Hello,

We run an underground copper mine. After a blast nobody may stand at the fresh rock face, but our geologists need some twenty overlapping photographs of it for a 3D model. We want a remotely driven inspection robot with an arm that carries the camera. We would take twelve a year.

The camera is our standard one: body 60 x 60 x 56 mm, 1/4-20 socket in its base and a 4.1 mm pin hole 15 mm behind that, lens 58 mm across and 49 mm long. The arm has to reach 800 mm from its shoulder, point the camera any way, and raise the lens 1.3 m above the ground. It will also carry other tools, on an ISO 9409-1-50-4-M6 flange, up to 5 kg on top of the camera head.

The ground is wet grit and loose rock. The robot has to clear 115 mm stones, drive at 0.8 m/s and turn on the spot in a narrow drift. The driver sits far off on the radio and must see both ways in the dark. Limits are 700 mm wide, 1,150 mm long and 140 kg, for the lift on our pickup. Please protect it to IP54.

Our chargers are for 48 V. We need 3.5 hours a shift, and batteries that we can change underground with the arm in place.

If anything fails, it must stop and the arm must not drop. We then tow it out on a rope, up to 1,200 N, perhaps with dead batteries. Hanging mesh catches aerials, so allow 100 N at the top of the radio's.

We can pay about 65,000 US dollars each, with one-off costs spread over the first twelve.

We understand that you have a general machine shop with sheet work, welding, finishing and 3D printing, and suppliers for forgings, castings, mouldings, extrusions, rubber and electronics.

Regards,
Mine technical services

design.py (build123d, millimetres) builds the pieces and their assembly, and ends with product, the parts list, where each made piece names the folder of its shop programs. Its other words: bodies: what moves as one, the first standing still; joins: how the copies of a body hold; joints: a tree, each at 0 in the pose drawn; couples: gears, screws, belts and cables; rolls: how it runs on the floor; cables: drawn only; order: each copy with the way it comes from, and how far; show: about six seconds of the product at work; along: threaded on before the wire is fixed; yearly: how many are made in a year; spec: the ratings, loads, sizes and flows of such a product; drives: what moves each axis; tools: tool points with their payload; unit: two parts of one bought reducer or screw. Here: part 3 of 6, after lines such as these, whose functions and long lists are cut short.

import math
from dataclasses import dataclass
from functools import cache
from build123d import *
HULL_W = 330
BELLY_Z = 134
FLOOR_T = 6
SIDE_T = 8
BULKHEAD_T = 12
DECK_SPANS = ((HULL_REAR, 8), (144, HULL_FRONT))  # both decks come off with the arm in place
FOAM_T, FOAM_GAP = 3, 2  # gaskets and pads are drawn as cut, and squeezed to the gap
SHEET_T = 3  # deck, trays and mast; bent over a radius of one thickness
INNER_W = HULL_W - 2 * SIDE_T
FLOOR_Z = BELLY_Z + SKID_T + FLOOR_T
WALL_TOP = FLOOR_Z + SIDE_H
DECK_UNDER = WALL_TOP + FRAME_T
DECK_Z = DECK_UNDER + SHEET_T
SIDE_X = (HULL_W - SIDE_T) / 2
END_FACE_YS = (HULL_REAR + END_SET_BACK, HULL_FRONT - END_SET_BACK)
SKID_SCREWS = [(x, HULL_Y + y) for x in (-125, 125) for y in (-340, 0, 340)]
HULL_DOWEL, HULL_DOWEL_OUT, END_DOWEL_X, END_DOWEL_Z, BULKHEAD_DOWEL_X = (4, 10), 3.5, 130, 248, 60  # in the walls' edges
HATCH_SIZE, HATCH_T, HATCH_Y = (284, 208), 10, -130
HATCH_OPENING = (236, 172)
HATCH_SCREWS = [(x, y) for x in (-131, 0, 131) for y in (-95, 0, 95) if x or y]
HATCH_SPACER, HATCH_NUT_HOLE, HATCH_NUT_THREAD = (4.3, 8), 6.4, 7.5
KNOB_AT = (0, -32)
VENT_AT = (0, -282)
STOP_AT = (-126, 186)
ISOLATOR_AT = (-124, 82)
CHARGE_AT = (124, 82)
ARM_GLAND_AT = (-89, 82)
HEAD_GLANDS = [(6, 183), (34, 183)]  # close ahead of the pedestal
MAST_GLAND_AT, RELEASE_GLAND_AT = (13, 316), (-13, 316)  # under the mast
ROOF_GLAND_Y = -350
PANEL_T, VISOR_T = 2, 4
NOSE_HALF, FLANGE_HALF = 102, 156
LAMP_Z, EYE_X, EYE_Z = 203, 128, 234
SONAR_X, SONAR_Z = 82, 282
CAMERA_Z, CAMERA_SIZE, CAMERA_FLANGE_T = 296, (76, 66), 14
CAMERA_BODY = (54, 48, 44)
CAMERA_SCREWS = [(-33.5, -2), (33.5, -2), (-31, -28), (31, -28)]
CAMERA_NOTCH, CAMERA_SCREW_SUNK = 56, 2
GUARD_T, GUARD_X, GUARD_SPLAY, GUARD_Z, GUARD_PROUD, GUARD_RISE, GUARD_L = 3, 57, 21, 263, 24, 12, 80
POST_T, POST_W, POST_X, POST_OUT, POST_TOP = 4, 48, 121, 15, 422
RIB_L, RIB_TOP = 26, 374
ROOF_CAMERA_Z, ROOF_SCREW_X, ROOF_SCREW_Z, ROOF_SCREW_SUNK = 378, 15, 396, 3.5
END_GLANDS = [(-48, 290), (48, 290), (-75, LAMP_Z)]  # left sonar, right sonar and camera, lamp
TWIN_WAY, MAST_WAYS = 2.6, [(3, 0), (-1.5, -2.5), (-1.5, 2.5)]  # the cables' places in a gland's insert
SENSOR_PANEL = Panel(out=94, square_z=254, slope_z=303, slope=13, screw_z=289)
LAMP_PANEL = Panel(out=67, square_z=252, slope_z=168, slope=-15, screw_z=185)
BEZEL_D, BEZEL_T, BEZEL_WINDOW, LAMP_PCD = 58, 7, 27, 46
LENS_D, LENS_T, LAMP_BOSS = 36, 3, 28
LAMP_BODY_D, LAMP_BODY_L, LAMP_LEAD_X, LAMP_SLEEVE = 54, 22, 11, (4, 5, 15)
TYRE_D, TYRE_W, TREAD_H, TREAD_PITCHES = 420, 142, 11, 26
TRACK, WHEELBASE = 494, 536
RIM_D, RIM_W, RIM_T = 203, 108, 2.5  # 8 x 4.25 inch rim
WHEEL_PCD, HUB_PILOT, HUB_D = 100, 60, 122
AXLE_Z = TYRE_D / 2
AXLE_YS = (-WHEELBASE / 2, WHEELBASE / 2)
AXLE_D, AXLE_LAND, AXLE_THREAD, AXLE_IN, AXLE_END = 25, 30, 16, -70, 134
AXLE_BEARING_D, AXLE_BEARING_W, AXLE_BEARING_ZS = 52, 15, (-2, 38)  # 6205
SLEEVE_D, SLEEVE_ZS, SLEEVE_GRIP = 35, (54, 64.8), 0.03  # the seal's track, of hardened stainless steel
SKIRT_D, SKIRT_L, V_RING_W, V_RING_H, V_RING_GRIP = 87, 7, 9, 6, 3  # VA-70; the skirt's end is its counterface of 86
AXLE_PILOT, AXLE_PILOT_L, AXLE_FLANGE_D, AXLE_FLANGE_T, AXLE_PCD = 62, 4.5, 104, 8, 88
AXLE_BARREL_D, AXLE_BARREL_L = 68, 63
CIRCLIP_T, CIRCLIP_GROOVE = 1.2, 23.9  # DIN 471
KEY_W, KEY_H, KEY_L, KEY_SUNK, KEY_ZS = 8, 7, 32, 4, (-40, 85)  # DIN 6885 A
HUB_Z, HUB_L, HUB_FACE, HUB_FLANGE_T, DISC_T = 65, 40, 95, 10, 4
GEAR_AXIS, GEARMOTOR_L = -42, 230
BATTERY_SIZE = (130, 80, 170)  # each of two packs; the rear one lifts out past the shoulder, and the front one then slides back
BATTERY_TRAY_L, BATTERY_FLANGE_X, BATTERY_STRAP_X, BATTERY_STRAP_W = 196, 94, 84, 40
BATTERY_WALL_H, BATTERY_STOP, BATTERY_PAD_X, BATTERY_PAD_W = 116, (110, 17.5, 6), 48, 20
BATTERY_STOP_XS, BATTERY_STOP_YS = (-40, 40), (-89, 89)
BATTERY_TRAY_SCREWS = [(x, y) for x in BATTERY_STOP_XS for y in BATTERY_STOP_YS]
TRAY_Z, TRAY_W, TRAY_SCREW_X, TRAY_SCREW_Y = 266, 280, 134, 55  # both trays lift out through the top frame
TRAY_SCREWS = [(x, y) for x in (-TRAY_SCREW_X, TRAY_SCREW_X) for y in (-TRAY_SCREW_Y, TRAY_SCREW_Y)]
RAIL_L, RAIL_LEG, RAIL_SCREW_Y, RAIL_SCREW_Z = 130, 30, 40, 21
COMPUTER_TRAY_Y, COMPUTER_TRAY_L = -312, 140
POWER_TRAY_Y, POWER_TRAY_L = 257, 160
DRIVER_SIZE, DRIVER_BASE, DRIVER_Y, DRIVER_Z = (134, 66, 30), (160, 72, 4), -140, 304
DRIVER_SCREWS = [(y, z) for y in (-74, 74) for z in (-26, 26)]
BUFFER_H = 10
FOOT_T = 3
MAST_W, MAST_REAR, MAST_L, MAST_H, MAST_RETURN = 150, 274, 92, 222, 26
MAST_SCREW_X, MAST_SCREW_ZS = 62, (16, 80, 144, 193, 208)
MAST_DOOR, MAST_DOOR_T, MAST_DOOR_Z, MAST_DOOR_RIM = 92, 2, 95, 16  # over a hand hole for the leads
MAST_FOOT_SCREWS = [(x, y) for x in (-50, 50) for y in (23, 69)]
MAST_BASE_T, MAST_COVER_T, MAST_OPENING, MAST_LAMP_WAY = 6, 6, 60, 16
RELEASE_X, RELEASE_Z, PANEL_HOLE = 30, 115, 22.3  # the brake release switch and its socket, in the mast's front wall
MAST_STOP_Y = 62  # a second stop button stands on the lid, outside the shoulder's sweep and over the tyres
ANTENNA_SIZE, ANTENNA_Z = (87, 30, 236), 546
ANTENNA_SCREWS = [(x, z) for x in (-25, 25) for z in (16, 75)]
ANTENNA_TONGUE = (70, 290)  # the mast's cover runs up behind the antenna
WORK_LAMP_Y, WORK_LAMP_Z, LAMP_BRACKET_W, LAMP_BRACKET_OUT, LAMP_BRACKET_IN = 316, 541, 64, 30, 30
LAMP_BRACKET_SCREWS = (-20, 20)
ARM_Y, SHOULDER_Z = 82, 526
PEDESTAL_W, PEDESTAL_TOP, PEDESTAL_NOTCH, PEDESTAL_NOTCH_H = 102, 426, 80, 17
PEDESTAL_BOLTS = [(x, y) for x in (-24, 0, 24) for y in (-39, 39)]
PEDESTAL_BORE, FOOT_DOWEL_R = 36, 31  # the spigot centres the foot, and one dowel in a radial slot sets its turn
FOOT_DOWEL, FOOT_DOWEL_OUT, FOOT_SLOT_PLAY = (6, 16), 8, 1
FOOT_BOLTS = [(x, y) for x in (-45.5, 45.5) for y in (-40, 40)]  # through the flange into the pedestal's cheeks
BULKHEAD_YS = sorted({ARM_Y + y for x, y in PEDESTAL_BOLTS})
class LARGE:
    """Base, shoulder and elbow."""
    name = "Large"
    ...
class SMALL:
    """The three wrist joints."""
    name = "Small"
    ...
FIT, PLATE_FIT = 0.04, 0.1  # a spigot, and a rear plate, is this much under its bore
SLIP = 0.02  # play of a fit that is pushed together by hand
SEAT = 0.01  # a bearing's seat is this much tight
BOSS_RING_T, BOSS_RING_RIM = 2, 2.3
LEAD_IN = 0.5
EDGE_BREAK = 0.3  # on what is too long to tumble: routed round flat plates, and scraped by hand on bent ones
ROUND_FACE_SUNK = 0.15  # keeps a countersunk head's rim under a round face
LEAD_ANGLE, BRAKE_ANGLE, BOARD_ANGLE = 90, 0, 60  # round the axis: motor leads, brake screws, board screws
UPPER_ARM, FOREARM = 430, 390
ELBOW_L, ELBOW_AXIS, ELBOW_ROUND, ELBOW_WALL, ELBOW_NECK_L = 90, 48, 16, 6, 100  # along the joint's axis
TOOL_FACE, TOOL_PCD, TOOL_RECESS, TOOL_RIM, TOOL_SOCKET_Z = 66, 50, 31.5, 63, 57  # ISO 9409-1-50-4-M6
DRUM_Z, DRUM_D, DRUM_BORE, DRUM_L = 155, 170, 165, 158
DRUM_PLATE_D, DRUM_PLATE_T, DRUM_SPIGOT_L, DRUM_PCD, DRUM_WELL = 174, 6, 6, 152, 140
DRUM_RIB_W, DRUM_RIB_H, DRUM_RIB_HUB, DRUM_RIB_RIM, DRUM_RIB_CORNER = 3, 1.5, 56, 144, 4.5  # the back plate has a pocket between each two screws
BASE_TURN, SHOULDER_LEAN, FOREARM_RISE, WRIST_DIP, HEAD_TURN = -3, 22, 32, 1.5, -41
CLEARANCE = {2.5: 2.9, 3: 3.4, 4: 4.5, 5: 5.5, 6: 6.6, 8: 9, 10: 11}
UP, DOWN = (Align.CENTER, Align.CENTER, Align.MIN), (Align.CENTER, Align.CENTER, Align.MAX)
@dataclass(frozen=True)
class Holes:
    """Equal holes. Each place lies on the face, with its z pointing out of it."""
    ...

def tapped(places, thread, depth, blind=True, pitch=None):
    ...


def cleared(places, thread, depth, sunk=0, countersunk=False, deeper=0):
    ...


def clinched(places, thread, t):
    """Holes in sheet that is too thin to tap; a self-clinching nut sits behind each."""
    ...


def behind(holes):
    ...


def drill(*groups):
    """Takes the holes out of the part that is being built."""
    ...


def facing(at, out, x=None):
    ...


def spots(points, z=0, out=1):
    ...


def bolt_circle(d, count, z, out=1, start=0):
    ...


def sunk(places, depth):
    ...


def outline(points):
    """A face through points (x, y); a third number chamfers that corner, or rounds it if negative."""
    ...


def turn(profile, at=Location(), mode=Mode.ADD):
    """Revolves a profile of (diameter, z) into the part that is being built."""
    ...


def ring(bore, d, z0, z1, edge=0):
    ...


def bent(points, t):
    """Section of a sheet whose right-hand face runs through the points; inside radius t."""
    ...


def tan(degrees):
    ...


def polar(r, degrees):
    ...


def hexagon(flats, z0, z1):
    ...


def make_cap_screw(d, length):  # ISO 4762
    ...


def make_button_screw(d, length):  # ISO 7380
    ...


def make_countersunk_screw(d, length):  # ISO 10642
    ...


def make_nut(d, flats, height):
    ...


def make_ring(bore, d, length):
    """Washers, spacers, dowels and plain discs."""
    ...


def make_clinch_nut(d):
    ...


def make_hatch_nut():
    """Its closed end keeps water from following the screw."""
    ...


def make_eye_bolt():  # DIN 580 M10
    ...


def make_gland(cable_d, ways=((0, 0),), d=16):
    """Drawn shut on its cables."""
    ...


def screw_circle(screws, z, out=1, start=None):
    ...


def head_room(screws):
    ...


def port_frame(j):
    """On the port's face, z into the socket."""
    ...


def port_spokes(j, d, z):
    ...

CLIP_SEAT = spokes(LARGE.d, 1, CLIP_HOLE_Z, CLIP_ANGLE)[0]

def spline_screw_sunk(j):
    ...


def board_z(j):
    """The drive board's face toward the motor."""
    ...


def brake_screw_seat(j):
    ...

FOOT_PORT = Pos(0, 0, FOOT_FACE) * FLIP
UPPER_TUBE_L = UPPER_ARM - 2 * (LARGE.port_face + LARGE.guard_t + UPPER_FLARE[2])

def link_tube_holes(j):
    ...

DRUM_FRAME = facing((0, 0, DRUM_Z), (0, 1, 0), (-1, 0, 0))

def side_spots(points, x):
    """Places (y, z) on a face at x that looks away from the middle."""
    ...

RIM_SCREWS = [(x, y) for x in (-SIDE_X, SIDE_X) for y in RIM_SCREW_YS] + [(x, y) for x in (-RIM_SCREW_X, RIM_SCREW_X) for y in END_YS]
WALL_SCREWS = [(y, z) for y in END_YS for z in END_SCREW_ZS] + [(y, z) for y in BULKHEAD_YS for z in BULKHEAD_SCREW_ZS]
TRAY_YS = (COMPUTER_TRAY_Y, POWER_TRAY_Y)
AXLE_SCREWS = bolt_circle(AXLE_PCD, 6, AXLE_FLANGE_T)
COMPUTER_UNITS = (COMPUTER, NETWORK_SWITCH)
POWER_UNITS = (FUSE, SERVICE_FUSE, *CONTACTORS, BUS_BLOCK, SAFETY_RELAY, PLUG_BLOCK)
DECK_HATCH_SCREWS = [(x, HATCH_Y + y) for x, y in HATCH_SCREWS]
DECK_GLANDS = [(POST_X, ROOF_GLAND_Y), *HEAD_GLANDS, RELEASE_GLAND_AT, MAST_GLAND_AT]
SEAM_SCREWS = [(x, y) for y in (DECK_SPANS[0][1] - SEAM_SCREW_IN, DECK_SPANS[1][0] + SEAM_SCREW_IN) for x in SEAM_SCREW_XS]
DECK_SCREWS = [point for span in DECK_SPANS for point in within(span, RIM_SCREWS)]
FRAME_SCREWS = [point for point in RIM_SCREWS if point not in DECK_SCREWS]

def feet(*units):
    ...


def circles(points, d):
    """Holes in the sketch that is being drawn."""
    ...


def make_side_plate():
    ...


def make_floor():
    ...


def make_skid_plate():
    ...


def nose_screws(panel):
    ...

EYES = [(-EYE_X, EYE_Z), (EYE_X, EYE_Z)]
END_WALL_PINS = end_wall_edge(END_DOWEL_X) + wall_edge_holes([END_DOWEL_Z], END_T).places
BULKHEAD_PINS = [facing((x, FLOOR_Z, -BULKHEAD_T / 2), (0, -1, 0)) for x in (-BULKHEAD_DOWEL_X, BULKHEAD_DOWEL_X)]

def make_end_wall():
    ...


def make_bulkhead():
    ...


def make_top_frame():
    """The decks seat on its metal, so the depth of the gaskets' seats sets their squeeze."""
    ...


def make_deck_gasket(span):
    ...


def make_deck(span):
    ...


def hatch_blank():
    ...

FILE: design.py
def hatch_holes():
    return [cleared(spots(HATCH_SCREWS, HATCH_T), 4, HATCH_T, countersunk=True), tapped(spots([KNOB_AT], HATCH_T), 6, HATCH_T, blind=False)]


def make_hatch():
    with BuildPart() as hatch:
        extrude(hatch_blank(), HATCH_T)
        drill(*hatch_holes())
    return hatch.part


def hatch_gasket_blank():
    with BuildSketch(mode=Mode.PRIVATE) as blank:
        RectangleRounded(HATCH_SIZE[0] - 4, HATCH_SIZE[1] - 4, 4)
        RectangleRounded(HATCH_OPENING[0] + 2, HATCH_OPENING[1] + 2, 8, mode=Mode.SUBTRACT)
        circles(HATCH_SCREWS, HATCH_SPACER[1] - 0.3)  # grips the spacers when the hatch is off
    return blank.sketch


def make_hatch_gasket():
    with BuildPart() as gasket:
        extrude(hatch_gasket_blank(), FOAM_T)
    return gasket.part


PEDESTAL_H = PEDESTAL_TOP - DECK_UNDER
PEDESTAL_SEAT = PEDESTAL_H - PEDESTAL_NOTCH_H
PEDESTAL_BOLT_SUNK = PEDESTAL_SEAT - 38


def pedestal_holes():
    return {"bolts": cleared(spots(PEDESTAL_BOLTS, PEDESTAL_SEAT), 6, PEDESTAL_SEAT, PEDESTAL_BOLT_SUNK),
            "foot": tapped(spots(FOOT_BOLTS, PEDESTAL_H), 6, 15.5),
            "dowel": Holes(spots([(FOOT_DOWEL_R, 0)], PEDESTAL_SEAT), FOOT_DOWEL[0], FOOT_DOWEL[1] - FOOT_DOWEL_OUT + 1, blind=True, reamed=True)}


def make_pedestal():
    with BuildPart() as pedestal:
        with BuildSketch():
            RectangleRounded(PEDESTAL_W, PEDESTAL_W, 3)
        extrude(amount=PEDESTAL_H)
        with Locations((0, 0, PEDESTAL_SEAT)):
            Box(PEDESTAL_NOTCH, PEDESTAL_W, PEDESTAL_NOTCH_H, align=UP, mode=Mode.SUBTRACT)
        turn([(0, 0), (PEDESTAL_BORE, 0), (PEDESTAL_BORE, PEDESTAL_SEAT - LEAD_IN), (PEDESTAL_BORE + 2 * LEAD_IN, PEDESTAL_SEAT), (0, PEDESTAL_SEAT)], mode=Mode.SUBTRACT)
        drill(*pedestal_holes().values())
    return pedestal.part


# ================================================================ nose
def slope_frame(panel):
    """On the panel's sloping edge at its face: y runs back to the wall, z away from the panel."""
    back, rise = polar(1, panel.slope)
    way = math.copysign(1, panel.slope)
    return facing((0, panel.slope_z, panel.out), (0, way * back, way * rise), (way, 0, 0))


def hat_section(panel):
    return [(-FLANGE_HALF, 0), (PANEL_T - NOSE_HALF, 0), (PANEL_T - NOSE_HALF, panel.out - PANEL_T), (NOSE_HALF - PANEL_T, panel.out - PANEL_T), (NOSE_HALF - PANEL_T, 0), (FLANGE_HALF, 0)]


def hat_holes(panel):
    return cleared(spots(nose_screws(panel), PANEL_T), 5, PANEL_T)


def hat(panel):
    way = math.copysign(1, panel.slope)
    strip = extrude(Plane.XZ.offset(-panel.square_z) * bent(hat_section(panel), PANEL_T), 150, dir=(0, way, 0))
    square, flange_ends = strip.faces().sort_by(Axis((0, 0, 0), (0, way, 0)))[0], strip.faces().filter_by(lambda face: abs(face.center().X) > FLANGE_HALF - EDGE_BREAK)
    chamfer((flange_ends + [square]).edges(), EDGE_BREAK)
    split(bisect_by=Plane(slope_frame(panel)), keep=Keep.BOTTOM)
    drill(hat_holes(panel))


SONARS = [(-SONAR_X, SONAR_Z), (SONAR_X, SONAR_Z)]
CAMERA_NOTCH_Z = CAMERA_Z - CAMERA_BODY[1] / 2 - 1


def sensor_panel_holes():
    return [clinched(spots([(x, CAMERA_Z + y) for x, y in CAMERA_SCREWS], SENSOR_PANEL.out), 3, PANEL_T), Holes(spots(SONARS, SENSOR_PANEL.out), 16.3, PANEL_T)]


def make_sensor_panel():
    with BuildPart() as panel:
        hat(SENSOR_PANEL)
        with BuildSketch(Plane.XY.offset(SENSOR_PANEL.out)):
            with Locations((0, CAMERA_NOTCH_Z)):
                RectangleRounded(CAMERA_NOTCH, 80, 4, align=(Align.CENTER, Align.MIN))
        extrude(amount=-PANEL_T, mode=Mode.SUBTRACT)
        drill(*sensor_panel_holes())
    return panel.part


def lamp_cutouts(place, t):
    return [Holes([place], LAMP_BOSS + 0.5, t), cleared([place * p for p in bolt_circle(LAMP_PCD, 4, 0, start=45)], 3, t)]


def lamp_panel_holes():
    return [cleared(spots(EYES, PANEL_T), 10, PANEL_T), *lamp_cutouts(Pos(0, LAMP_Z, LAMP_PANEL.out), PANEL_T)]


def make_lamp_panel():
    with BuildPart() as panel:
        hat(LAMP_PANEL)
        drill(*lamp_panel_holes())
    return panel.part


def slope_plate_blank(panel, notch_l=0):
    length = panel.out / math.cos(math.radians(panel.slope)) - 0.1
    half = [(CAMERA_NOTCH / 2, notch_l, -3), (CAMERA_NOTCH / 2, 1.1)] * bool(notch_l) + [(NOSE_HALF, 1.1, -2), (FLANGE_HALF, length - 4), (FLANGE_HALF, length)]
    return outline(half + [(-x, *rest) for x, *rest in half[::-1]])


def visor_blank():
    return slope_plate_blank(SENSOR_PANEL, CAMERA_BODY[2] + 8)


def make_visor():
    with BuildPart() as visor:
        extrude(visor_blank(), VISOR_T)
    return visor.part


def make_chin_plate():
    with BuildPart() as chin:
        extrude(slope_plate_blank(LAMP_PANEL), VISOR_T)
    return chin.part


def visor_top(out):
    """Height of the visor's upper face so far from the wall."""
    panel = SENSOR_PANEL
    return panel.slope_z + VISOR_T / math.cos(math.radians(panel.slope)) + (panel.out - out) * tan(panel.slope)


def guard_blank():
    """x runs back from the sensor panel's face, y is the height."""
    back, across = polar(1, GUARD_SPLAY)
    skew = GUARD_T / 2 * across / back
    low, high = (visor_top(SENSOR_PANEL.out - (x + skew) * back) for x in (-skew, GUARD_L))
    return outline([(-skew, GUARD_Z), (-skew, low), (GUARD_L, high), (GUARD_L, high + GUARD_RISE, -4), (-GUARD_PROUD, low + 4, -10), (-GUARD_PROUD, GUARD_Z, -5)])


def make_camera_guard():
    with BuildPart() as guard:
        extrude(guard_blank(), GUARD_T / 2, both=True)
    return guard.part


def post_blank():
    low = visor_top(POST_OUT)
    with BuildSketch(mode=Mode.PRIVATE) as blank:
        add(outline([(-POST_W / 2, low), (POST_W / 2, low), (POST_W / 2, POST_TOP, -3), (-POST_W / 2, POST_TOP, -3)]))
        circles([(0, ROOF_SCREW_Z)], 8)  # the camera's lead
    return blank.sketch


ROOF_SCREWS = [(-ROOF_SCREW_X, ROOF_SCREW_Z), (ROOF_SCREW_X, ROOF_SCREW_Z)]


def post_holes():
    return clinched(spots(ROOF_SCREWS, POST_T), 4, POST_T)


def make_camera_post():
    with BuildPart() as post:
        extrude(post_blank(), POST_T)
        drill(post_holes())
    return post.part


def post_rib_blank():
    root = POST_OUT + POST_T
    return outline([(root, visor_top(root)), (root + RIB_L, visor_top(root + RIB_L)), (root + RIB_L, visor_top(root) + 2), (root + 5, RIB_TOP), (root, RIB_TOP)])


def make_post_rib():
    with BuildPart() as rib:
        extrude(post_rib_blank(), GUARD_T / 2, both=True)
    return rib.part


ROOF_CAMERA = (44, 32, 24, 21)  # width, depth, heights of base and head


def make_roof_camera_base():
    width, depth, base, head = ROOF_CAMERA
    with BuildPart() as body:
        with Locations((0, ROOF_CAMERA_Z + base / 2, 0)):
            Box(width, base, depth, align=UP)
        chamfer(body.edges().filter_by(Axis.Z).group_by(Axis.Y)[0], 3)
        drill(cleared(spots(ROOF_SCREWS, depth), 4, depth, ROOF_SCREW_SUNK))
    return body.part


def make_roof_camera_head():
    width, depth, base, head = ROOF_CAMERA
    with BuildPart() as body:
        with Locations((0, ROOF_CAMERA_Z + base + head / 2, 0)):
            Box(width, head, depth, align=UP)
        fillet(body.edges().filter_by(Axis.Y), 2)
    return body.part


def make_roof_camera_lens():
    width, depth, base, head = ROOF_CAMERA
    with BuildPart() as lens:
        turn([(0, 0), (24, 0), (24, 3), (34, 4), (34, 15), (29, 16), (29, 26, -9), (0, 26)], facing((0, ROOF_CAMERA_Z + base + head, depth / 2), (0, 1, 0)))
    return lens.part


def make_driving_camera():
    with BuildPart() as camera:
        with BuildSketch():
            RectangleRounded(*CAMERA_SIZE, 7)
        extrude(amount=CAMERA_FLANGE_T)
        fillet(camera.edges().group_by(Axis.Z)[-1], 2)
        with BuildSketch(Plane.XY.offset(CAMERA_FLANGE_T)):  # hood round the window
            with Locations((0, -1)):
                RectangleRounded(56, 52, 12)
        extrude(amount=-4, mode=Mode.SUBTRACT)
        with BuildSketch(Plane.XY.offset(CAMERA_FLANGE_T - 4)):
            with Locations((0, -3)):
                RectangleRounded(38, 24, 3)
        extrude(amount=2)
        with Locations((0, -3, CAMERA_FLANGE_T - 2), (-4, -21, CAMERA_FLANGE_T - 4)):
            Cylinder(3.5, 1, align=UP)
        with BuildSketch():
            RectangleRounded(*CAMERA_BODY[:2], 8)
        extrude(amount=-CAMERA_BODY[2])
        drill(cleared(spots(CAMERA_SCREWS, CAMERA_FLANGE_T), 3, CAMERA_FLANGE_T, CAMERA_SCREW_SUNK))
    return camera.part


def make_sonar():
    with BuildPart() as sensor:
        turn([(0, -30), (16, -30, LEAD_IN), (16, 0), (19, 0), (19, 2.5, 0.8), (14, 2.5), (14, 1), (12, 1), (12, 3.5, -2), (0, 3.5)])
    return sensor.part


# Lamps: z = 0 is the outer face of the sheet that they sit in
LAMP_SEAL = (33.5, 1.5)  # one on each face of the sheet
LENS_Z, LAMP_GROOVE_W = 1.2, 2
LAMP_GLAND = spots([(LAMP_LEAD_X, 0)], -LAMP_BODY_L, -1)[0]

def lamp_bezel_profile():
    top = LENS_Z + LENS_T
    return [(LENS_D + 0.5, 0, 0.3), (BEZEL_D, 0), (BEZEL_D, BEZEL_T, 2), (BEZEL_WINDOW, BEZEL_T, 1.5), (BEZEL_WINDOW, top), (LENS_D + 0.5, top)]


LAMP_SCREWS = bolt_circle(LAMP_PCD, 4, BEZEL_T, start=45)


def lamp_bezel_holes():
    return cleared(LAMP_SCREWS, 3, BEZEL_T, 3.2)


def make_lamp_bezel():
    with BuildPart() as bezel:
        turn(lamp_bezel_profile())
        drill(lamp_bezel_holes())
    return bezel.part


LAMP_FIN_ZS, LAMP_FIN_GAP, LAMP_CORE = (-20.5, -16), 2.5, 36


def lamp_body_profile():
    fins = [p for z in LAMP_FIN_ZS for p in ((LAMP_BODY_D, z), (LAMP_CORE, z), (LAMP_CORE, z + LAMP_FIN_GAP), (LAMP_BODY_D, z + LAMP_FIN_GAP))]
    return [(0, -LAMP_BODY_L), (LAMP_BODY_D, -LAMP_BODY_L, 0.3), *fins, (LAMP_BODY_D, -PANEL_T, 0.3), (LAMP_BOSS, -PANEL_T), (LAMP_BOSS, -1, 0.3), (0, -1)]


def lamp_body_holes():
    return [tapped(sunk(LAMP_SCREWS, BEZEL_T + PANEL_T), 3, 7.5), Holes([Pos(LAMP_LEAD_X, 0, -1)], LAMP_SLEEVE[1] + 0.1, LAMP_BODY_L - 1), tapped([LAMP_GLAND], 8, 8)]


def make_lamp_body():
    with BuildPart() as body:
        turn(lamp_body_profile())
        turn(ring(sum(LAMP_SEAL) - LAMP_GROOVE_W, sum(LAMP_SEAL) + LAMP_GROOVE_W, -PANEL_T - LENS_Z, 0), mode=Mode.SUBTRACT)
        drill(*lamp_body_holes())
    return body.part


def make_lamp_led():
    with BuildPart() as led:
        turn([(0, -1), (19, -1), (19, -0.2), (25, -0.2), (25, 0.8, 0.3), (0, 0.8)])
    return led.part


# ================================================================ mast: z = 0 on the deck, y = 0 at the rear
def mast_section():
    x = MAST_W / 2
    return [(x - MAST_RETURN, 0), (x, 0), (x, MAST_L), (-x, MAST_L), (-x, 0), (MAST_RETURN - x, 0)]


MAST_COVER_SCREWS = [(x, z) for x in (-MAST_SCREW_X, MAST_SCREW_X) for z in MAST_SCREW_ZS]
MAST_LAMP_HOLE = facing((MAST_W / 2, WORK_LAMP_Y - MAST_REAR + LAMP_LEAD_X, WORK_LAMP_Z - DECK_Z), (1, 0, 0))
RELEASE_PLACES = [facing((side * RELEASE_X, MAST_L, RELEASE_Z), (0, 1, 0), (0, 0, 1)) for side in (-1, 1)]  # switch, socket


def mast_holes():
    return [clinched([facing((x, 0, z), (0, -1, 0)) for x, z in MAST_COVER_SCREWS], 4, SHEET_T), Holes([MAST_LAMP_HOLE], MAST_LAMP_WAY, SHEET_T), Holes(RELEASE_PLACES, PANEL_HOLE, SHEET_T)]


def make_mast():
    with BuildPart() as mast:
        extrude(Plane.XY.offset(MAST_BASE_T) * bent(mast_section(), SHEET_T), MAST_H - MAST_BASE_T)
        drill(*mast_holes())
    return mast.part


def mast_plate_blank(y, opening):
    with BuildSketch(mode=Mode.PRIVATE) as blank:
        RectangleRounded(MAST_W, MAST_L, 2 * SHEET_T, align=(Align.CENTER, Align.MIN))
        circles([(0, y)], opening)
    return blank.sketch


def mast_base_blank():
    return mast_plate_blank(MAST_GLAND_AT[1] - MAST_REAR, MAST_OPENING)


def mast_lid_blank():
    return mast_plate_blank(MAST_STOP_Y, 16.2)


LID_SCREWS = [(MAST_W / 2 - LAMP_BRACKET_IN / 2, WORK_LAMP_Y - MAST_REAR + y) for y in LAMP_BRACKET_SCREWS]


def mast_base_holes():
    return tapped(spots(MAST_FOOT_SCREWS, MAST_BASE_T), 4, MAST_BASE_T, blind=False)


def mast_lid_holes():
    return clinched(spots(LID_SCREWS, SHEET_T), 4, SHEET_T)


def make_mast_base():
    with BuildPart() as base:
        extrude(mast_base_blank(), MAST_BASE_T)
        drill(mast_base_holes())
    return base.part


def make_mast_lid():
    with BuildPart() as lid:
        extrude(mast_lid_blank(), SHEET_T)
        drill(mast_lid_holes())
    return lid.part


COVER_ANTENNA_SCREWS = [(x, ANTENNA_Z - DECK_Z + z) for x, z in ANTENNA_SCREWS]
ANTENNA_LEAD_Z = ANTENNA_Z - DECK_Z + 16


DOOR_SCREWS = [(x * (MAST_DOOR - MAST_DOOR_RIM) / 2, MAST_DOOR_Z + z * (MAST_DOOR - MAST_DOOR_RIM) / 2) for x in (-1, 1) for z in (-1, 1)]


def mast_cover_blank():
    with BuildSketch(mode=Mode.PRIVATE) as blank:
        with Locations((0, 1)):
            RectangleRounded(MAST_W - 4, MAST_H + 1, 2, align=(Align.CENTER, Align.MIN))
            RectangleRounded(*ANTENNA_TONGUE, 6, align=(Align.CENTER, Align.MIN))
        circles(MAST_COVER_SCREWS + COVER_ANTENNA_SCREWS, CLEARANCE[4])
        circles([(0, ANTENNA_LEAD_Z)], 18)
        with Locations((0, MAST_DOOR_Z)):
            RectangleRounded(MAST_DOOR - 2 * MAST_DOOR_RIM, MAST_DOOR - 2 * MAST_DOOR_RIM, 8, mode=Mode.SUBTRACT)
    return blank.sketch


def mast_cover_holes():
    return tapped(spots(DOOR_SCREWS, MAST_COVER_T), 4, MAST_COVER_T, blind=False)


def make_mast_cover():
    with BuildPart() as cover:
        extrude(mast_cover_blank(), MAST_COVER_T)
        drill(mast_cover_holes())
    return cover.part


def mast_door_blank():
    with BuildSketch(mode=Mode.PRIVATE) as blank:
        with Locations((0, MAST_DOOR_Z)):
            RectangleRounded(MAST_DOOR, MAST_DOOR, 4)
        circles(DOOR_SCREWS, CLEARANCE[4])
    return blank.sketch


def make_mast_door():
    with BuildPart() as door:
        extrude(mast_door_blank(), MAST_DOOR_T)
    return door.part


LAMP_BRACKET_DROP = DECK_Z + MAST_H + SHEET_T - WORK_LAMP_Z


def lamp_bracket_section():
    """x = 0 is the mast's side, y = 0 its lid."""
    return [(LAMP_BRACKET_OUT, -LAMP_BRACKET_DROP - BEZEL_D / 2 - 2), (LAMP_BRACKET_OUT, SHEET_T), (-LAMP_BRACKET_IN, SHEET_T)]


BRACKET_LAMP = facing((LAMP_BRACKET_OUT, 0, -LAMP_BRACKET_DROP), (1, 0, 0), (0, 1, 0))
BRACKET_SCREWS = spots([(-LAMP_BRACKET_IN / 2, y) for y in LAMP_BRACKET_SCREWS], SHEET_T)


def make_lamp_bracket():
    with BuildPart() as bracket:
        extrude(Plane.XZ * bent(lamp_bracket_section(), SHEET_T), LAMP_BRACKET_W / 2, both=True)
        drill(cleared(BRACKET_SCREWS, 4, SHEET_T), *lamp_cutouts(BRACKET_LAMP, SHEET_T))
    return bracket.part


def make_antenna():
    """Radio and panel antenna in one case; y = 0 is its back."""
    width, depth, height = ANTENNA_SIZE
    with BuildPart() as antenna:
        with BuildSketch(Plane.XZ):
            add(outline([(-width / 2 - 2, 0, -6), (width / 2 + 2, 0, -6), (width / 2 - 1, height, -14), (1 - width / 2, height, -14)]))
        extrude(amount=depth)
        fillet(antenna.edges().group_by(Axis.Y)[0], 5)
        with Locations((0, -depth, height)):
            Box(28, 6, 2 * height, mode=Mode.SUBTRACT)
            Box(28, 2 * depth, 5, mode=Mode.SUBTRACT)
        drill(Holes([facing((x, 0, z), (0, 1, 0)) for x, z in ANTENNA_SCREWS], 4, 10))
    return antenna.part


# ================================================================ wheel: z along the axle, outward
def axle_profile():
    land, hub_end, inner = AXLE_BEARING_ZS[1] + AXLE_BEARING_W, HUB_Z + HUB_L - 1, AXLE_BEARING_ZS[0]
    slip, seat, clip = AXLE_D - SLIP, AXLE_D + SEAT, inner - 1.5
    return [(0, AXLE_IN), (slip, AXLE_IN, 1), (slip, clip), (CIRCLIP_GROOVE, clip), (CIRCLIP_GROOVE, inner), (seat, inner), (seat, land), (AXLE_LAND, land, 0.5), (AXLE_LAND, HUB_Z, 0.5),
            (slip, HUB_Z), (slip, hub_end, 1), (AXLE_THREAD, hub_end), (AXLE_THREAD, AXLE_END, 1.5), (0, AXLE_END)]


KEY_SEATS = [facing((0, AXLE_D / 2 - KEY_SUNK, z), (0, 1, 0), (0, 0, 1)) for z in KEY_ZS]


def make_axle():
    with BuildPart() as axle:
        turn(axle_profile())
        with BuildSketch(*[Plane(seat) for seat in KEY_SEATS]):
            SlotOverall(KEY_L, KEY_W)
        extrude(amount=KEY_H, mode=Mode.SUBTRACT)
    return axle.part


def seal_sleeve_profile():
    (z0, z1), bore = SLEEVE_ZS, AXLE_LAND - SLEEVE_GRIP
    return [(bore, z0, 0.3), (SLEEVE_D, z0, 0.3), (SLEEVE_D, z1, 0.8), (bore, z1, 0.3)]


def make_seal_sleeve():
    with BuildPart() as sleeve:
        turn(seal_sleeve_profile())
    return sleeve.part


def make_v_ring():
    """Its bore is under size, and is stretched on to the axle housing; z = 0 is the face that its lip presses on."""
    bore, outside, body = AXLE_BARREL_D, AXLE_BARREL_D + 2 * V_RING_H, -V_RING_W
    with BuildPart() as seal:
        turn([(bore - V_RING_GRIP, body), (outside - 4, body), (outside, body + 5), (bore + 3.5, body + 5.5), (outside, -0.8), (outside - 1, 0.2), (bore, body + 6.2), (bore - V_RING_GRIP, body + 6.2)])
    return seal.part


def axle_housing_profile():
    pilot, seat, inner, outer = AXLE_PILOT - FIT, AXLE_BEARING_D - 2 * SEAT, AXLE_BEARING_ZS[0] + AXLE_BEARING_W, AXLE_BEARING_ZS[1]
    return [(seat, -AXLE_PILOT_L, LEAD_IN), (pilot, -AXLE_PILOT_L, LEAD_IN), (pilot, 0), (AXLE_FLANGE_D, 0, LEAD_IN), (AXLE_FLANGE_D, AXLE_FLANGE_T, 1), (AXLE_BARREL_D, AXLE_FLANGE_T, -3),
            (AXLE_BARREL_D, AXLE_BARREL_L, 1), (seat, AXLE_BARREL_L, LEAD_IN), (seat, outer), (46, outer), (46, inner), (seat, inner)]


def axle_housing_holes():
    return cleared(AXLE_SCREWS, 6, AXLE_FLANGE_T)


def make_axle_housing():
    with BuildPart() as housing:
        turn(axle_housing_profile())
        drill(axle_housing_holes())
    return housing.part


def hub_profile():
    """Its skirt reaches over the axle housing as a mud shield; a V-ring shuts the gap, and the room behind it is packed with grease."""
    back, end, skirt = HUB_FACE - HUB_FLANGE_T, HUB_Z + HUB_L, HUB_Z - SKIRT_L
    return [(AXLE_D, HUB_Z, LEAD_IN), (AXLE_BARREL_D + 2, HUB_Z), (AXLE_BARREL_D + 2, skirt), (SKIRT_D, skirt, LEAD_IN), (SKIRT_D, back, -1), (HUB_D, back, 1), (HUB_D, HUB_FACE, 1),
            (HUB_PILOT - 0.2, HUB_FACE), (HUB_PILOT - 0.2, end, 1), (AXLE_D, end, LEAD_IN)]


WHEEL_BOLTS = bolt_circle(WHEEL_PCD, 4, HUB_FACE, start=45)
KEYWAY_TO = AXLE_D / 2 - KEY_SUNK + KEY_H + 0.3


def hub_holes():
    return tapped(WHEEL_BOLTS, 10, HUB_FLANGE_T, blind=False)


def keyway():
    Box(KEY_W, KEYWAY_TO, 4 * AXLE_END, align=(Align.CENTER, Align.MIN, Align.CENTER), mode=Mode.SUBTRACT)


def make_hub():
    with BuildPart() as hub:
        turn(hub_profile())
        keyway()
        drill(hub_holes())
    return hub.part


WHEEL_MIDDLE = (TRACK - HULL_W) / 2


def make_rim():
    half, well, t = RIM_W / 2, RIM_D - 30, 2 * RIM_T
    outside = [(RIM_D + 26, half + RIM_T), (RIM_D + 26, half), (RIM_D, half), (RIM_D, half - 16), (well, half - 28)]
    inside = [(well - t, half - 27), (RIM_D - t, half - 15), (RIM_D - t, half + RIM_T)]
    with BuildPart() as rim:
        turn([*outside, *[(d, -z) for d, z in outside[::-1] + inside[::-1]], *inside], Pos(0, 0, WHEEL_MIDDLE))
        turn(ring(HUB_PILOT, well - 1, HUB_FACE, HUB_FACE + DISC_T))
        drill(cleared(sunk(WHEEL_BOLTS, -DISC_T), 10, DISC_T), Holes(bolt_circle(138, 4, HUB_FACE + DISC_T), 20, DISC_T))
        turn([(0, 0), (9, 0), (7, 22), (0, 22)], facing((RIM_D / 2 - 8, 0, WHEEL_MIDDLE + half - 22), (-0.6, 0, 0.8)))  # valve
    return rim.part


def tyre_profile(inset, bead):
    """From bead to bead, so far under the tread's outer face."""
    d, half = TYRE_D - 2 * inset, TYRE_W / 2 - inset / 3
    side = [(RIM_D, bead), (RIM_D + 30, bead), (300, half, -40), (d - 26, half, inset - 36), (d, 18, inset - 100)]
    return side + [(across, -z, *corner) for across, z, *corner in side[::-1]]


TREAD_BLOCKS = [[(-3, 10), (-3, -7), (48, -43), (48, -28)], [(26, 8), (26, -5), (39, -14), (39, -1)], [(44, -2), (44, -17), (54, -22), (54, -7)],
                [(61, -8), (61, -34), (80, -34), (80, -8)]]  # across, round


def make_tyre():
    """Chevron bars with knobs between them; the two halves are staggered by half a pitch."""
    with BuildPart(mode=Mode.PRIVATE) as blocks:
        for side, turned in ((1, 0), (-1, 180 / TREAD_PITCHES)):
            for block in TREAD_BLOCKS:
                extrude(Rot(0, 0, turned) * (Plane.YZ.offset(166) * outline([(along, side * across) for across, along in block])), 60, dir=(*polar(1, turned), 0))
        turn(tyre_profile(0, RIM_W / 2), Rot(0, 0, 180), Mode.INTERSECT)
    with BuildPart() as tyre:
        turn(tyre_profile(TREAD_H, RIM_W / 2))
        add([block.transformed((0, 0, 360 * k / TREAD_PITCHES)) for block in blocks.solids() for k in range(TREAD_PITCHES)])
        turn([(RIM_D - 2, -44), (RIM_D + 30, -46), (300, -60, -25), (TYRE_D - 58, -56, -18), (TYRE_D - 36, 0), (TYRE_D - 58, 56, -18), (300, 60, -25), (RIM_D + 30, 46), (RIM_D - 2, 44)], mode=Mode.SUBTRACT)
    return tyre.part


def make_gearbox():
    """Right-angle planetary gearbox; z = 0 bears on the side plate, the motor lies along +x."""
    along = facing((0, 0, GEAR_AXIS), (1, 0, 0))
    with BuildPart() as case:
        with Locations((0, 0, GEAR_AXIS)):
            Box(78, 78, 76)
        chamfer(case.edges().filter_by(Axis.Z), 6)
        turn([(0, -10), (AXLE_FLANGE_D, -10, 1), (AXLE_FLANGE_D, 0), (AXLE_PILOT - FIT, 0), (AXLE_PILOT - FIT, 3, LEAD_IN), (0, 3)])
        turn([(0, 30), (62, 30), (62, 54), (76, 54, 1), (76, 94, 2), (62, 94), (62, 102), (0, 102)], along)
        turn([(0, -76), (40.1, -76), (40.1, -60), (60.1, -60), (60.1, -24), (40.1, -24), (40.1, 3), (0, 3)], mode=Mode.SUBTRACT)
        drill(Holes(sunk(AXLE_SCREWS, AXLE_FLANGE_T), 6, 12))
    return case.part


def make_gearbox_output():
    with BuildPart() as output:
        turn([(AXLE_D, -75.9), (40, -75.9), (40, -59.9), (60, -59.9), (60, -24.1), (40, -24.1), (40, 2.5), (AXLE_D, 2.5, LEAD_IN)])
        keyway()
    return output.part


def make_wheel_motor():
    """Motor, brake and encoder cover."""
    with BuildPart() as motor:
        for x0, x1, side, corner in ((102, 112, 62, 4), (112, 178, 60, 9), (178, 208, 61, 6), (208, GEARMOTOR_L - 6, 56, 12)):
            with BuildSketch(Plane.YZ.offset(x0)) as frame:
                with Locations((0, GEAR_AXIS)):
                    Rectangle(side, side)
                chamfer(frame.vertices(), corner)
            extrude(amount=x1 - x0)
        with Locations(*[facing((GEARMOTOR_L - 6, 0, GEAR_AXIS + z), (1, 0, 0)) for z in (-11, 11)]):
            Cylinder(8, 6, align=UP)
    return motor.part


# ================================================================ battery, trays and electrics
BATTERY_TOP = SHEET_T + BATTERY_SIZE[2]
STRAP_SCREWS = [(-BATTERY_STRAP_X, 0), (BATTERY_STRAP_X, 0)]


def battery_tray_section():
    x, z = BATTERY_SIZE[0] / 2 + 0.5 + SHEET_T, BATTERY_WALL_H - SHEET_T
    return [(-BATTERY_FLANGE_X, z), (-x, z), (-x, 0), (x, 0), (x, z), (BATTERY_FLANGE_X, z)]


def battery_tray_holes():
    return [clinched(spots(STRAP_SCREWS, BATTERY_WALL_H), 5, SHEET_T), cleared(spots(BATTERY_TRAY_SCREWS, SHEET_T), 5, SHEET_T)]


def make_battery_tray():
    with BuildPart() as tray:
        extrude(Plane.XZ * bent(battery_tray_section(), SHEET_T), BATTERY_TRAY_L / 2, both=True)
        drill(*battery_tray_holes())
    return tray.part


def battery_strap_section():
    x, z, top = BATTERY_SIZE[0] / 2 + 0.5, BATTERY_WALL_H, BATTERY_TOP + FOAM_GAP
    return [(-BATTERY_FLANGE_X, z), (-x, z), (-x, top), (x, top), (x, z), (BATTERY_FLANGE_X, z)]


def battery_strap_holes():
    return cleared(spots(STRAP_SCREWS, BATTERY_WALL_H + SHEET_T), 5, SHEET_T)


def make_battery_strap():
    with BuildPart() as strap:
        extrude(Plane.XZ * bent(battery_strap_section(), SHEET_T), BATTERY_STRAP_W / 2, both=True)
        drill(battery_strap_holes())
    return strap.part


def battery_pad_blank():
    with BuildSketch(mode=Mode.PRIVATE) as blank:
        Rectangle(BATTERY_PAD_W, BATTERY_STRAP_W)
    return blank.sketch


def make_battery_pad():
    with BuildPart() as pad:
        extrude(battery_pad_blank(), FOAM_T)
    return pad.part


def battery_stop_blank():
    with BuildSketch(mode=Mode.PRIVATE) as blank:
        RectangleRounded(*BATTERY_STOP[:2], 3)
        with Locations(*[(x, 0) for x in BATTERY_STOP_XS]):
            SlotOverall(9, 6, rotation=90, mode=Mode.SUBTRACT)
    return blank.sketch


def make_battery_stop():
    """Keeps the battery from sliding along the tray when the brakes fall; its slots set it to the case."""
    with BuildPart() as stop:
        extrude(battery_stop_blank(), BATTERY_STOP[2])
    return stop.part


def make_battery():
    height = BATTERY_SIZE[2]
    with BuildPart() as battery:
        Box(*BATTERY_SIZE, align=UP)
        fillet(battery.edges(), 3)
        with Locations((0, 22, height)):  # plug housing
            Box(90, 30, 16, align=UP)
        with Locations((0, -8, height)):  # handle
            Box(100, 14, 22, align=UP)
            Box(80, 14, 15, align=UP, mode=Mode.SUBTRACT)
    return battery.part


def tray_rail_section():
    """x = 0 bears on the side plate."""
    return [(-RAIL_LEG, 0), (0, 0), (0, RAIL_LEG)]


def tray_rail_holes():
    return [clinched(spots([(TRAY_SCREW_X - INNER_W / 2, y) for y in (-TRAY_SCREW_Y, TRAY_SCREW_Y)], SHEET_T), 4, SHEET_T),
            cleared([facing((-SHEET_T, y, RAIL_SCREW_Z), (-1, 0, 0)) for y in (-RAIL_SCREW_Y, RAIL_SCREW_Y)], 4, SHEET_T)]


def make_tray_rail():
    with BuildPart() as rail:
        extrude(Plane.XZ * bent(tray_rail_section(), SHEET_T), RAIL_L / 2, both=True)
        drill(*tray_rail_holes())
    return rail.part


def tray_blank(length):
    with BuildSketch(mode=Mode.PRIVATE) as blank:
        RectangleRounded(TRAY_W, length, 4)
        circles(TRAY_SCREWS, CLEARANCE[4])
    return blank.sketch


def tray_holes(*units):
    return clinched(spots(feet(*units), SHEET_T), 4, SHEET_T)


def make_tray(length, *units):
    with BuildPart() as tray:
        extrude(tray_blank(length), SHEET_T)
        drill(tray_holes(*units))
    return tray.part


def make_buffer():
    with BuildPart() as buffer:
        turn([(0, -6), (4, -6), (4, 0), (12, 0), (12, BUFFER_H), (4, BUFFER_H), (4, BUFFER_H - 6), (0, BUFFER_H - 6)])
    return buffer.part


def make_unit(unit, fins=0, studs=()):
    """A bought box on its feet, with cooling fins or terminal studs on top."""
    length, width, height = unit.size
    with BuildPart() as box:
        Box(length, width, height, align=UP)
        fillet(box.edges().filter_by(Axis.Z), 3)
        with BuildSketch():
            for x, y in unit.feet:
                inward = (x - math.copysign(12, x), y) if abs(x) > length / 2 else (x, y - math.copysign(12, y))
                SlotCenterPoint(((x + inward[0]) / 2, (y + inward[1]) / 2), (x, y), 12)
        extrude(amount=FOOT_T)
        drill(cleared(spots(unit.feet, FOOT_T), 4, FOOT_T))
        if fins:
            with Locations((0, 0, height)), GridLocations((length - 12) / fins, 0, fins, 1):
                Box((length - 12) / fins / 2, width, 6, align=DOWN, mode=Mode.SUBTRACT)
        for x, y in studs:
            with Locations((x, y, height)):
                Cylinder(5, 8, align=UP)
    return box.part


def make_motor_driver():
    """z = 0 bears on the wall."""
    with BuildPart() as driver:
        Box(*DRIVER_BASE, align=UP)
        Box(*DRIVER_SIZE, align=UP)
        chamfer(driver.edges().group_by(Axis.Z)[-1], 3)
        drill(cleared(spots(DRIVER_SCREWS, DRIVER_BASE[2]), 4, DRIVER_BASE[2]))
    return driver.part


STOP_DEEP = 34


def make_stop_button_body():
    with BuildPart() as body:
        turn([(0, -STOP_DEEP), (14, -STOP_DEEP), (14, -9.5), (16, -9.5), (16, 0), (20, 0), (20, 5, -1.2), (13, 5), (13, 13), (0, 13)])
    return body.part


def make_stop_button_head():
    with BuildPart() as head:
        turn([(0, 13), (30, 13, -1.5), (30, 27, -7), (0, 27)])
    return head.part


def make_isolator():
    with BuildPart() as switch:
        turn([(0, -40), (21, -40), (21, -16), (22, -16), (22, 0), (40, 0), (40, 6, 2), (0, 6)])
        with Locations((0, 0, 6)):
            Box(36, 9, 10, align=UP)
    return switch.part


RELEASE_DEEP, CAPPED_SOCKET_DEEP = 36, 22


def make_release_switch():
    """Drawn with its key out."""
    with BuildPart() as switch:
        turn([(0, -RELEASE_DEEP), (20, -RELEASE_DEEP), (20, -12), (22, -12), (22, 0), (30, 0), (30, 4, 1.5), (20, 4), (20, 10, 1), (0, 10)])
        with Locations((0, 0, 10)):
            Box(9, 2.5, 12, mode=Mode.SUBTRACT)
    return switch.part


def make_capped_socket():
    with BuildPart() as socket_body:
        turn([(0, -CAPPED_SOCKET_DEEP), (22, -CAPPED_SOCKET_DEEP), (22, 0), (34, 0), (34, 4), (30, 4), (30, 15, -4), (0, 15)])
    return socket_body.part


def make_deck_vent():
    with BuildPart() as vent:
        turn([(0, -6), (6, -6), (6, 0), (0, 0)])
        hexagon(10, 0, 4)
    return vent.part


def make_hatch_knob():
    with BuildPart() as knob:
        turn([(0, -8), (6, -8), (6, 0), (18, 0), (14, 8), (28, 10), (28, 15, -2), (0, 15)])
    return knob.part


# ================================================================ where things stand
def on_all(frames, places):
    return [frame * place for frame in frames for place in places]


def carried_by(port, j):
    """The output of the joint whose spigot sits in that port."""
    return port * Pos(0, 0, -j.reach)


# Each link's frame has y along the parallel axes and z along the link
SHOULDER = Pos(0, ARM_Y, SHOULDER_Z) * Rot(0, 0, BASE_TURN)
LARGE_OFFSET, SMALL_OFFSET = (j.port_face + j.reach for j in (LARGE, SMALL))
UPPER = SHOULDER * Pos(0, -LARGE_OFFSET, 0) * Rot(0, -SHOULDER_LEAN, 0)
FORE = UPPER * Pos(0, LARGE.reach + ELBOW_AXIS, UPPER_ARM) * Rot(0, SHOULDER_LEAN + 90 - FOREARM_RISE, 0)
WRIST = FORE * Pos(0, -SMALL_OFFSET, FOREARM) * Rot(0, FOREARM_RISE + WRIST_DIP, 0)
TOOL = WRIST * facing((0, 0, SMALL_OFFSET), (-1, 0, 0), (0, 0, 1))

HOUSINGS = [SHOULDER * facing((0, 0, 0), (0, 0, -1), (0, -1, 0)), UPPER * facing((0, 0, 0), (0, 1, 0), (0, 0, 1)), UPPER * facing((0, 0, UPPER_ARM), (0, 1, 0), (0, 0, -1)),
            FORE * facing((0, 0, FOREARM), (0, -1, 0), (0, 0, -1)), WRIST * facing((0, 0, 0), (0, 0, 1), (0, 1, 0)), TOOL * Rot(0, 0, 180)]
SIZES = [LARGE] * 3 + [SMALL] * 3
PORTS = [housing * port_frame(j) for housing, j in zip(HOUSINGS, SIZES)]
FOOT = Pos(0, ARM_Y, PEDESTAL_TOP)
ELBOW = FORE * facing((0, -ELBOW_AXIS, 0), (0, 1, 0), (0, 0, 1))
TOOL_OUTPUT = TOOL * Rot(0, 0, HEAD_TURN + 90)
OUTPUTS = [carried_by(port, j) for port, j in zip((FOOT * FOOT_PORT, PORTS[0], ELBOW, PORTS[4], PORTS[5]), SIZES)] + [TOOL_OUTPUT]
LARGE_AT, SMALL_AT, LARGE_OUT, SMALL_OUT = HOUSINGS[:3], HOUSINGS[3:], OUTPUTS[:3], OUTPUTS[3:]
LARGE_PORTS, SMALL_PORTS = [FOOT * FOOT_PORT, *PORTS[:3], ELBOW], PORTS[3:]
CLIP = HOUSINGS[0] * CLIP_SEAT
WRIST_LOOP = WRIST * Rot(0, -90, 0)
LOOP_TIE = Pos(42, -52, 62) * Rot(0, 16, 0)  # binds the two cables to each other close behind the drum, and goes round with them
HEAD = TOOL * Rot(0, 0, HEAD_TURN) * Pos(0, 0, TOOL_FACE)
ADAPTER = TOOL_OUTPUT * Pos(0, 0, TOOL_FACE)
DRUM = HEAD * DRUM_FRAME
DRUM_BACK, DRUM_FRONT = DRUM * Pos(0, 0, -DRUM_L / 2) * Rot(0, 180, 0), DRUM * Pos(0, 0, DRUM_L / 2)
DRUM_BACK_FACE, DRUM_FRONT_FACE = (plate * Pos(0, 0, DRUM_PLATE_T) for plate in (DRUM_BACK, DRUM_FRONT))
DRUM_BACK_FLOOR = DRUM_BACK_FACE * Pos(0, 0, -DRUM_RIB_H)

NOSES = [facing((0, y, 0), (0, out, 0), (-out, 0, 0)) for y, out in zip(END_FACE_YS, (-1, 1))]
POST = NOSES[0] * Pos(POST_X, 0, POST_OUT)
ROOF_CAMERA_AT = POST * Pos(0, 0, POST_T)
GUARDS = [Pos(side * GUARD_X, 0, SENSOR_PANEL.out) * Rot(0, 90 - side * GUARD_SPLAY, 0) for side in (-1, 1)]
CAMERAS = on_all(NOSES, [Pos(0, CAMERA_Z, SENSOR_PANEL.out)])
MAST = Pos(0, MAST_REAR, DECK_Z)
MAST_COVER = MAST * Rot(90, 0, 0)
RELEASE_SWITCH, RECOVERY_SOCKET = RELEASE_SEATS = on_all([MAST], RELEASE_PLACES)
LAMP_BRACKET = MAST * Pos(MAST_W / 2, WORK_LAMP_Y - MAST_REAR, MAST_H + SHEET_T)
LAMPS = on_all(NOSES, [Pos(0, LAMP_Z, LAMP_PANEL.out)]) + [LAMP_BRACKET * BRACKET_LAMP]
LAMP_BACKS = [lamp * Pos(0, 0, PANEL_T - t) for lamp, t in zip(LAMPS, (PANEL_T, PANEL_T, SHEET_T))]
HATCH = Pos(0, HATCH_Y, DECK_Z + FOAM_GAP)
PEDESTAL = Pos(0, ARM_Y, DECK_UNDER)
BATTERY_TRAY, COMPUTER_TRAY, POWER_TRAY = Pos(0, HATCH_Y, FLOOR_Z), Pos(0, COMPUTER_TRAY_Y, TRAY_Z), Pos(0, POWER_TRAY_Y, TRAY_Z)

WHEELS = {f"{end} {hand}": (side, y) for hand, side in (("left", -1), ("right", 1)) for end, y in zip(("rear", "front"), AXLE_YS)}
AXLES = [facing((side * HULL_W / 2, y, AXLE_Z), (side, 0, 0), (0, -math.copysign(1, y), 0)) for side, y in WHEELS.values()]
GEARMOTORS = sunk(AXLES, SIDE_T)
TYRES = [facing((side * TRACK / 2, y, AXLE_Z), (-1, 0, 0), (0, 1, 0)) for side, y in WHEELS.values()]


def both_sides(points):
    return side_spots(points, -HULL_W / 2) + side_spots(points, HULL_W / 2)


WALLS = NOSES + [Pos(0, y - BULKHEAD_T / 2, 0) * Rot(90, 0, 0) for y in BULKHEAD_YS]
WALL_PINS = [on_all([wall], pins) for wall, pins in zip(WALLS, [END_WALL_PINS] * 2 + [BULKHEAD_PINS] * 2)]
RAILS = [Pos(side * INNER_W / 2, y, TRAY_Z - SHEET_T) * Rot(0, 0, 90 - 90 * side) for side in (-1, 1) for y in TRAY_YS]
DRIVERS = [facing((side * INNER_W / 2, DRIVER_Y, DRIVER_Z), (-side, 0, 0), (0, 1, 0)) for side in (-1, 1)]
PACKS = [BATTERY_TRAY * Rot(0, 0, turned) * Pos(0, BATTERY_SIZE[1] / 2, SHEET_T) for turned in (0, 180)]
STOP_BUTTONS = [Pos(*STOP_AT, DECK_Z), MAST * Pos(0, MAST_STOP_Y, MAST_H + SHEET_T)]
TRAY_NUTS = [on_all([tray], behind(tray_holes(*units))) for tray, units in ((COMPUTER_TRAY, COMPUTER_UNITS), (POWER_TRAY, POWER_UNITS))]
UPPER_TUBE, FOREARM_TUBE = UPPER * Pos(0, 0, (UPPER_ARM - UPPER_TUBE_L) / 2), FORE * Pos(0, 0, ELBOW_NECK_L)
LAP_PINS = on_all([UPPER_TUBE], link_tube_holes(LARGE).places) + on_all([FOREARM_TUBE], link_tube_holes(SMALL).places)


def on_deck(point):
    return Pos(*point, DECK_Z)


def standing(unit, base, lift=0):
    return base * Pos(*unit.at, lift)


def joint_screws(j):
    """Where each set of a joint's screws bears."""
    return {"boss": screw_circle(j.boss_screws, j.boss_z[1] + BOSS_RING_T),
            "spline": screw_circle(j.spline_screws, j.spline_z[1] + j.carrier_t - spline_screw_sunk(j)),
            "flange": screw_circle(j.flange_screws, j.well_z),
            "clamp": screw_circle(j.clamp_screws, j.clamp_end - head_room(j.clamp_screws)),
            "port": sunk(port_spokes(j, j.port_screws[3], j.port_screw_z), ROUND_FACE_SUNK),
            "plate": screw_circle(j.plate_screws, j.plate_z[0], -1),
            "brake": screw_circle(j.brake_screws, brake_screw_seat(j), -1, BRAKE_ANGLE),
            "board": screw_circle(j.board_screws, board_z(j) - j.board_t, -1, BOARD_ANGLE),
            "cap": screw_circle(j.cap_screws, j.cap_seat, -1, j.cap_angle)}


def copies(places, piece):
    return [piece.moved(place) for place in places]


def joint_screw_copies(j, frames, kind):
    make = make_countersunk_screw if kind == "port" else make_cap_screw
    return copies(on_all(frames, joint_screws(j)[kind]), make(*getattr(j, kind + "_screws")[:2]))


def lifted(frames, *heights):
    return on_all(frames, [Pos(0, 0, z) for z in heights])


if __name__ == "__main__":
    assembly = Compound(children=[
        Pos(0, 0, FLOOR_Z - FLOOR_T) * make_floor(),  # Floor-1
        Pos(0, 0, BELLY_Z) * make_skid_plate(),  # Skid plate-1

        *copies([facing((x - SIDE_T / 2, 0, 0), (1, 0, 0), (0, 1, 0)) for x in (-SIDE_X, SIDE_X)], make_side_plate()),  # Side plate
        *copies(WALLS[:2], make_end_wall()),  # End wall
        *copies(WALLS[2:], make_bulkhead()),  # Bulkhead
        *copies(sunk(sum(WALL_PINS, []), HULL_DOWEL[1] - HULL_DOWEL_OUT), make_ring(0, *HULL_DOWEL)),  # Hull dowel
        *copies(spots(RIM_SCREWS, FLOOR_Z - FLOOR_T, -1), make_countersunk_screw(4, 16)),  # Floor screw
        *copies(spots(SKID_SCREWS, BELLY_Z, -1), make_button_screw(5, 10)),  # Skid screw
        *copies(both_sides(WALL_SCREWS), make_button_screw(5, 20)),  # Wall screw
        Pos(0, 0, WALL_TOP) * make_top_frame(),  # Top frame-1
        *copies(spots(FRAME_SCREWS, DECK_UNDER), make_button_screw(4, 20)),  # Frame screw
        Pos(0, 0, DECK_UNDER - FOAM_GAP) * make_deck_gasket(DECK_SPANS[0]),  # Rear gasket-1
        Pos(0, 0, DECK_UNDER - FOAM_GAP) * make_deck_gasket(DECK_SPANS[1]),  # Front gasket-1
        Pos(0, 0, DECK_UNDER) * make_deck(DECK_SPANS[0]),  # Rear deck-1
        Pos(0, 0, DECK_UNDER) * make_deck(DECK_SPANS[1]),  # Front deck-1
        *copies(spots(DECK_SCREWS, DECK_Z), make_button_screw(4, 20)),  # Deck screw
        *copies(spots(SEAM_SCREWS, DECK_Z), make_button_screw(4, 8)),  # Seam screw
        *copies(spots(DECK_HATCH_SCREWS, DECK_UNDER, -1), make_hatch_nut()),  # Hatch nut
        HATCH * Pos(0, 0, -FOAM_GAP) * make_hatch_gasket(),  # Hatch gasket-1
        *copies(spots(DECK_HATCH_SCREWS, DECK_Z), make_ring(*HATCH_SPACER, FOAM_GAP)),  # Hatch spacer
        HATCH * make_hatch(),  # Hatch-1
        *copies(on_all([HATCH], spots(HATCH_SCREWS, HATCH_T)), make_countersunk_screw(4, 20)),  # Hatch screw
        HATCH * Pos(*KNOB_AT, HATCH_T) * make_hatch_knob(),  # Hatch knob-1
        on_deck(VENT_AT) * make_deck_vent(),  # Deck vent-1
        *copies(STOP_BUTTONS, make_stop_button_body()),  # Stop button
        *copies(STOP_BUTTONS, make_stop_button_head()),  # Stop button head
        *copies(on_all(STOP_BUTTONS, spots([(0, 0)], -SHEET_T, -1)), make_nut(16, 19, 4)),  # Stop button nut
        Pos(*ISOLATOR_AT, DECK_UNDER) * make_isolator(),  # Isolator-1
        Pos(*CHARGE_AT, DECK_UNDER) * make_capped_socket(),  # Charge socket-1
        *copies(spots([ARM_GLAND_AT], DECK_UNDER) + spots([*HEAD_GLANDS, RELEASE_GLAND_AT], DECK_Z), make_gland(7)),  # Large gland
        on_deck(MAST_GLAND_AT) * make_gland(4, MAST_WAYS),  # Mast gland-1
        *copies(on_all(NOSES, spots(END_GLANDS[::2])) + [on_deck((POST_X, ROOF_GLAND_Y))], make_gland(4)),  # Small gland
        *copies(on_all(NOSES, spots(END_GLANDS[1:2])), make_gland(4, [(-TWIN_WAY, 0), (TWIN_WAY, 0)])),  # Twin gland
        *copies(spots(DECK_GLANDS, DECK_UNDER, -1), make_nut(16, 19, 2.8)),  # Gland nut
        *copies(spots([ISOLATOR_AT, CHARGE_AT], WALL_TOP, -1) + on_all(RELEASE_SEATS, spots([(0, 0)], -SHEET_T, -1)), make_nut(22, 27, 3)),  # Panel nut

        *copies(NOSES, make_sensor_panel()),  # Sensor panel
        *copies(on_all(NOSES, [slope_frame(SENSOR_PANEL)]), make_visor()),  # Visor
        *copies(on_all(NOSES, GUARDS), make_camera_guard()),  # Camera guard
        *copies(NOSES, make_lamp_panel()),  # Lamp panel
        *copies(on_all(NOSES, [slope_frame(LAMP_PANEL)]), make_chin_plate()),  # Chin plate
        *copies(on_all(NOSES, spots(nose_screws(SENSOR_PANEL) + nose_screws(LAMP_PANEL), PANEL_T)), make_button_screw(5, 12)),  # Nose screw
        *copies(on_all(NOSES, spots(EYES, PANEL_T)), make_eye_bolt()),  # Tow eye
        *copies(CAMERAS, make_driving_camera()),  # Driving camera
        *copies(on_all(CAMERAS, spots(CAMERA_SCREWS, CAMERA_FLANGE_T - CAMERA_SCREW_SUNK)), make_cap_screw(3, 16)),  # Camera screw
        *copies(on_all(NOSES, behind(sensor_panel_holes()[0])), make_clinch_nut(3)),  # Panel clinch nut
        *copies(on_all(NOSES, spots(SONARS, SENSOR_PANEL.out)), make_sonar()),  # Sonar
        *copies(on_all(NOSES, spots(SONARS, SENSOR_PANEL.out - PANEL_T, -1)), make_nut(16, 19, 2.5)),  # Sonar nut
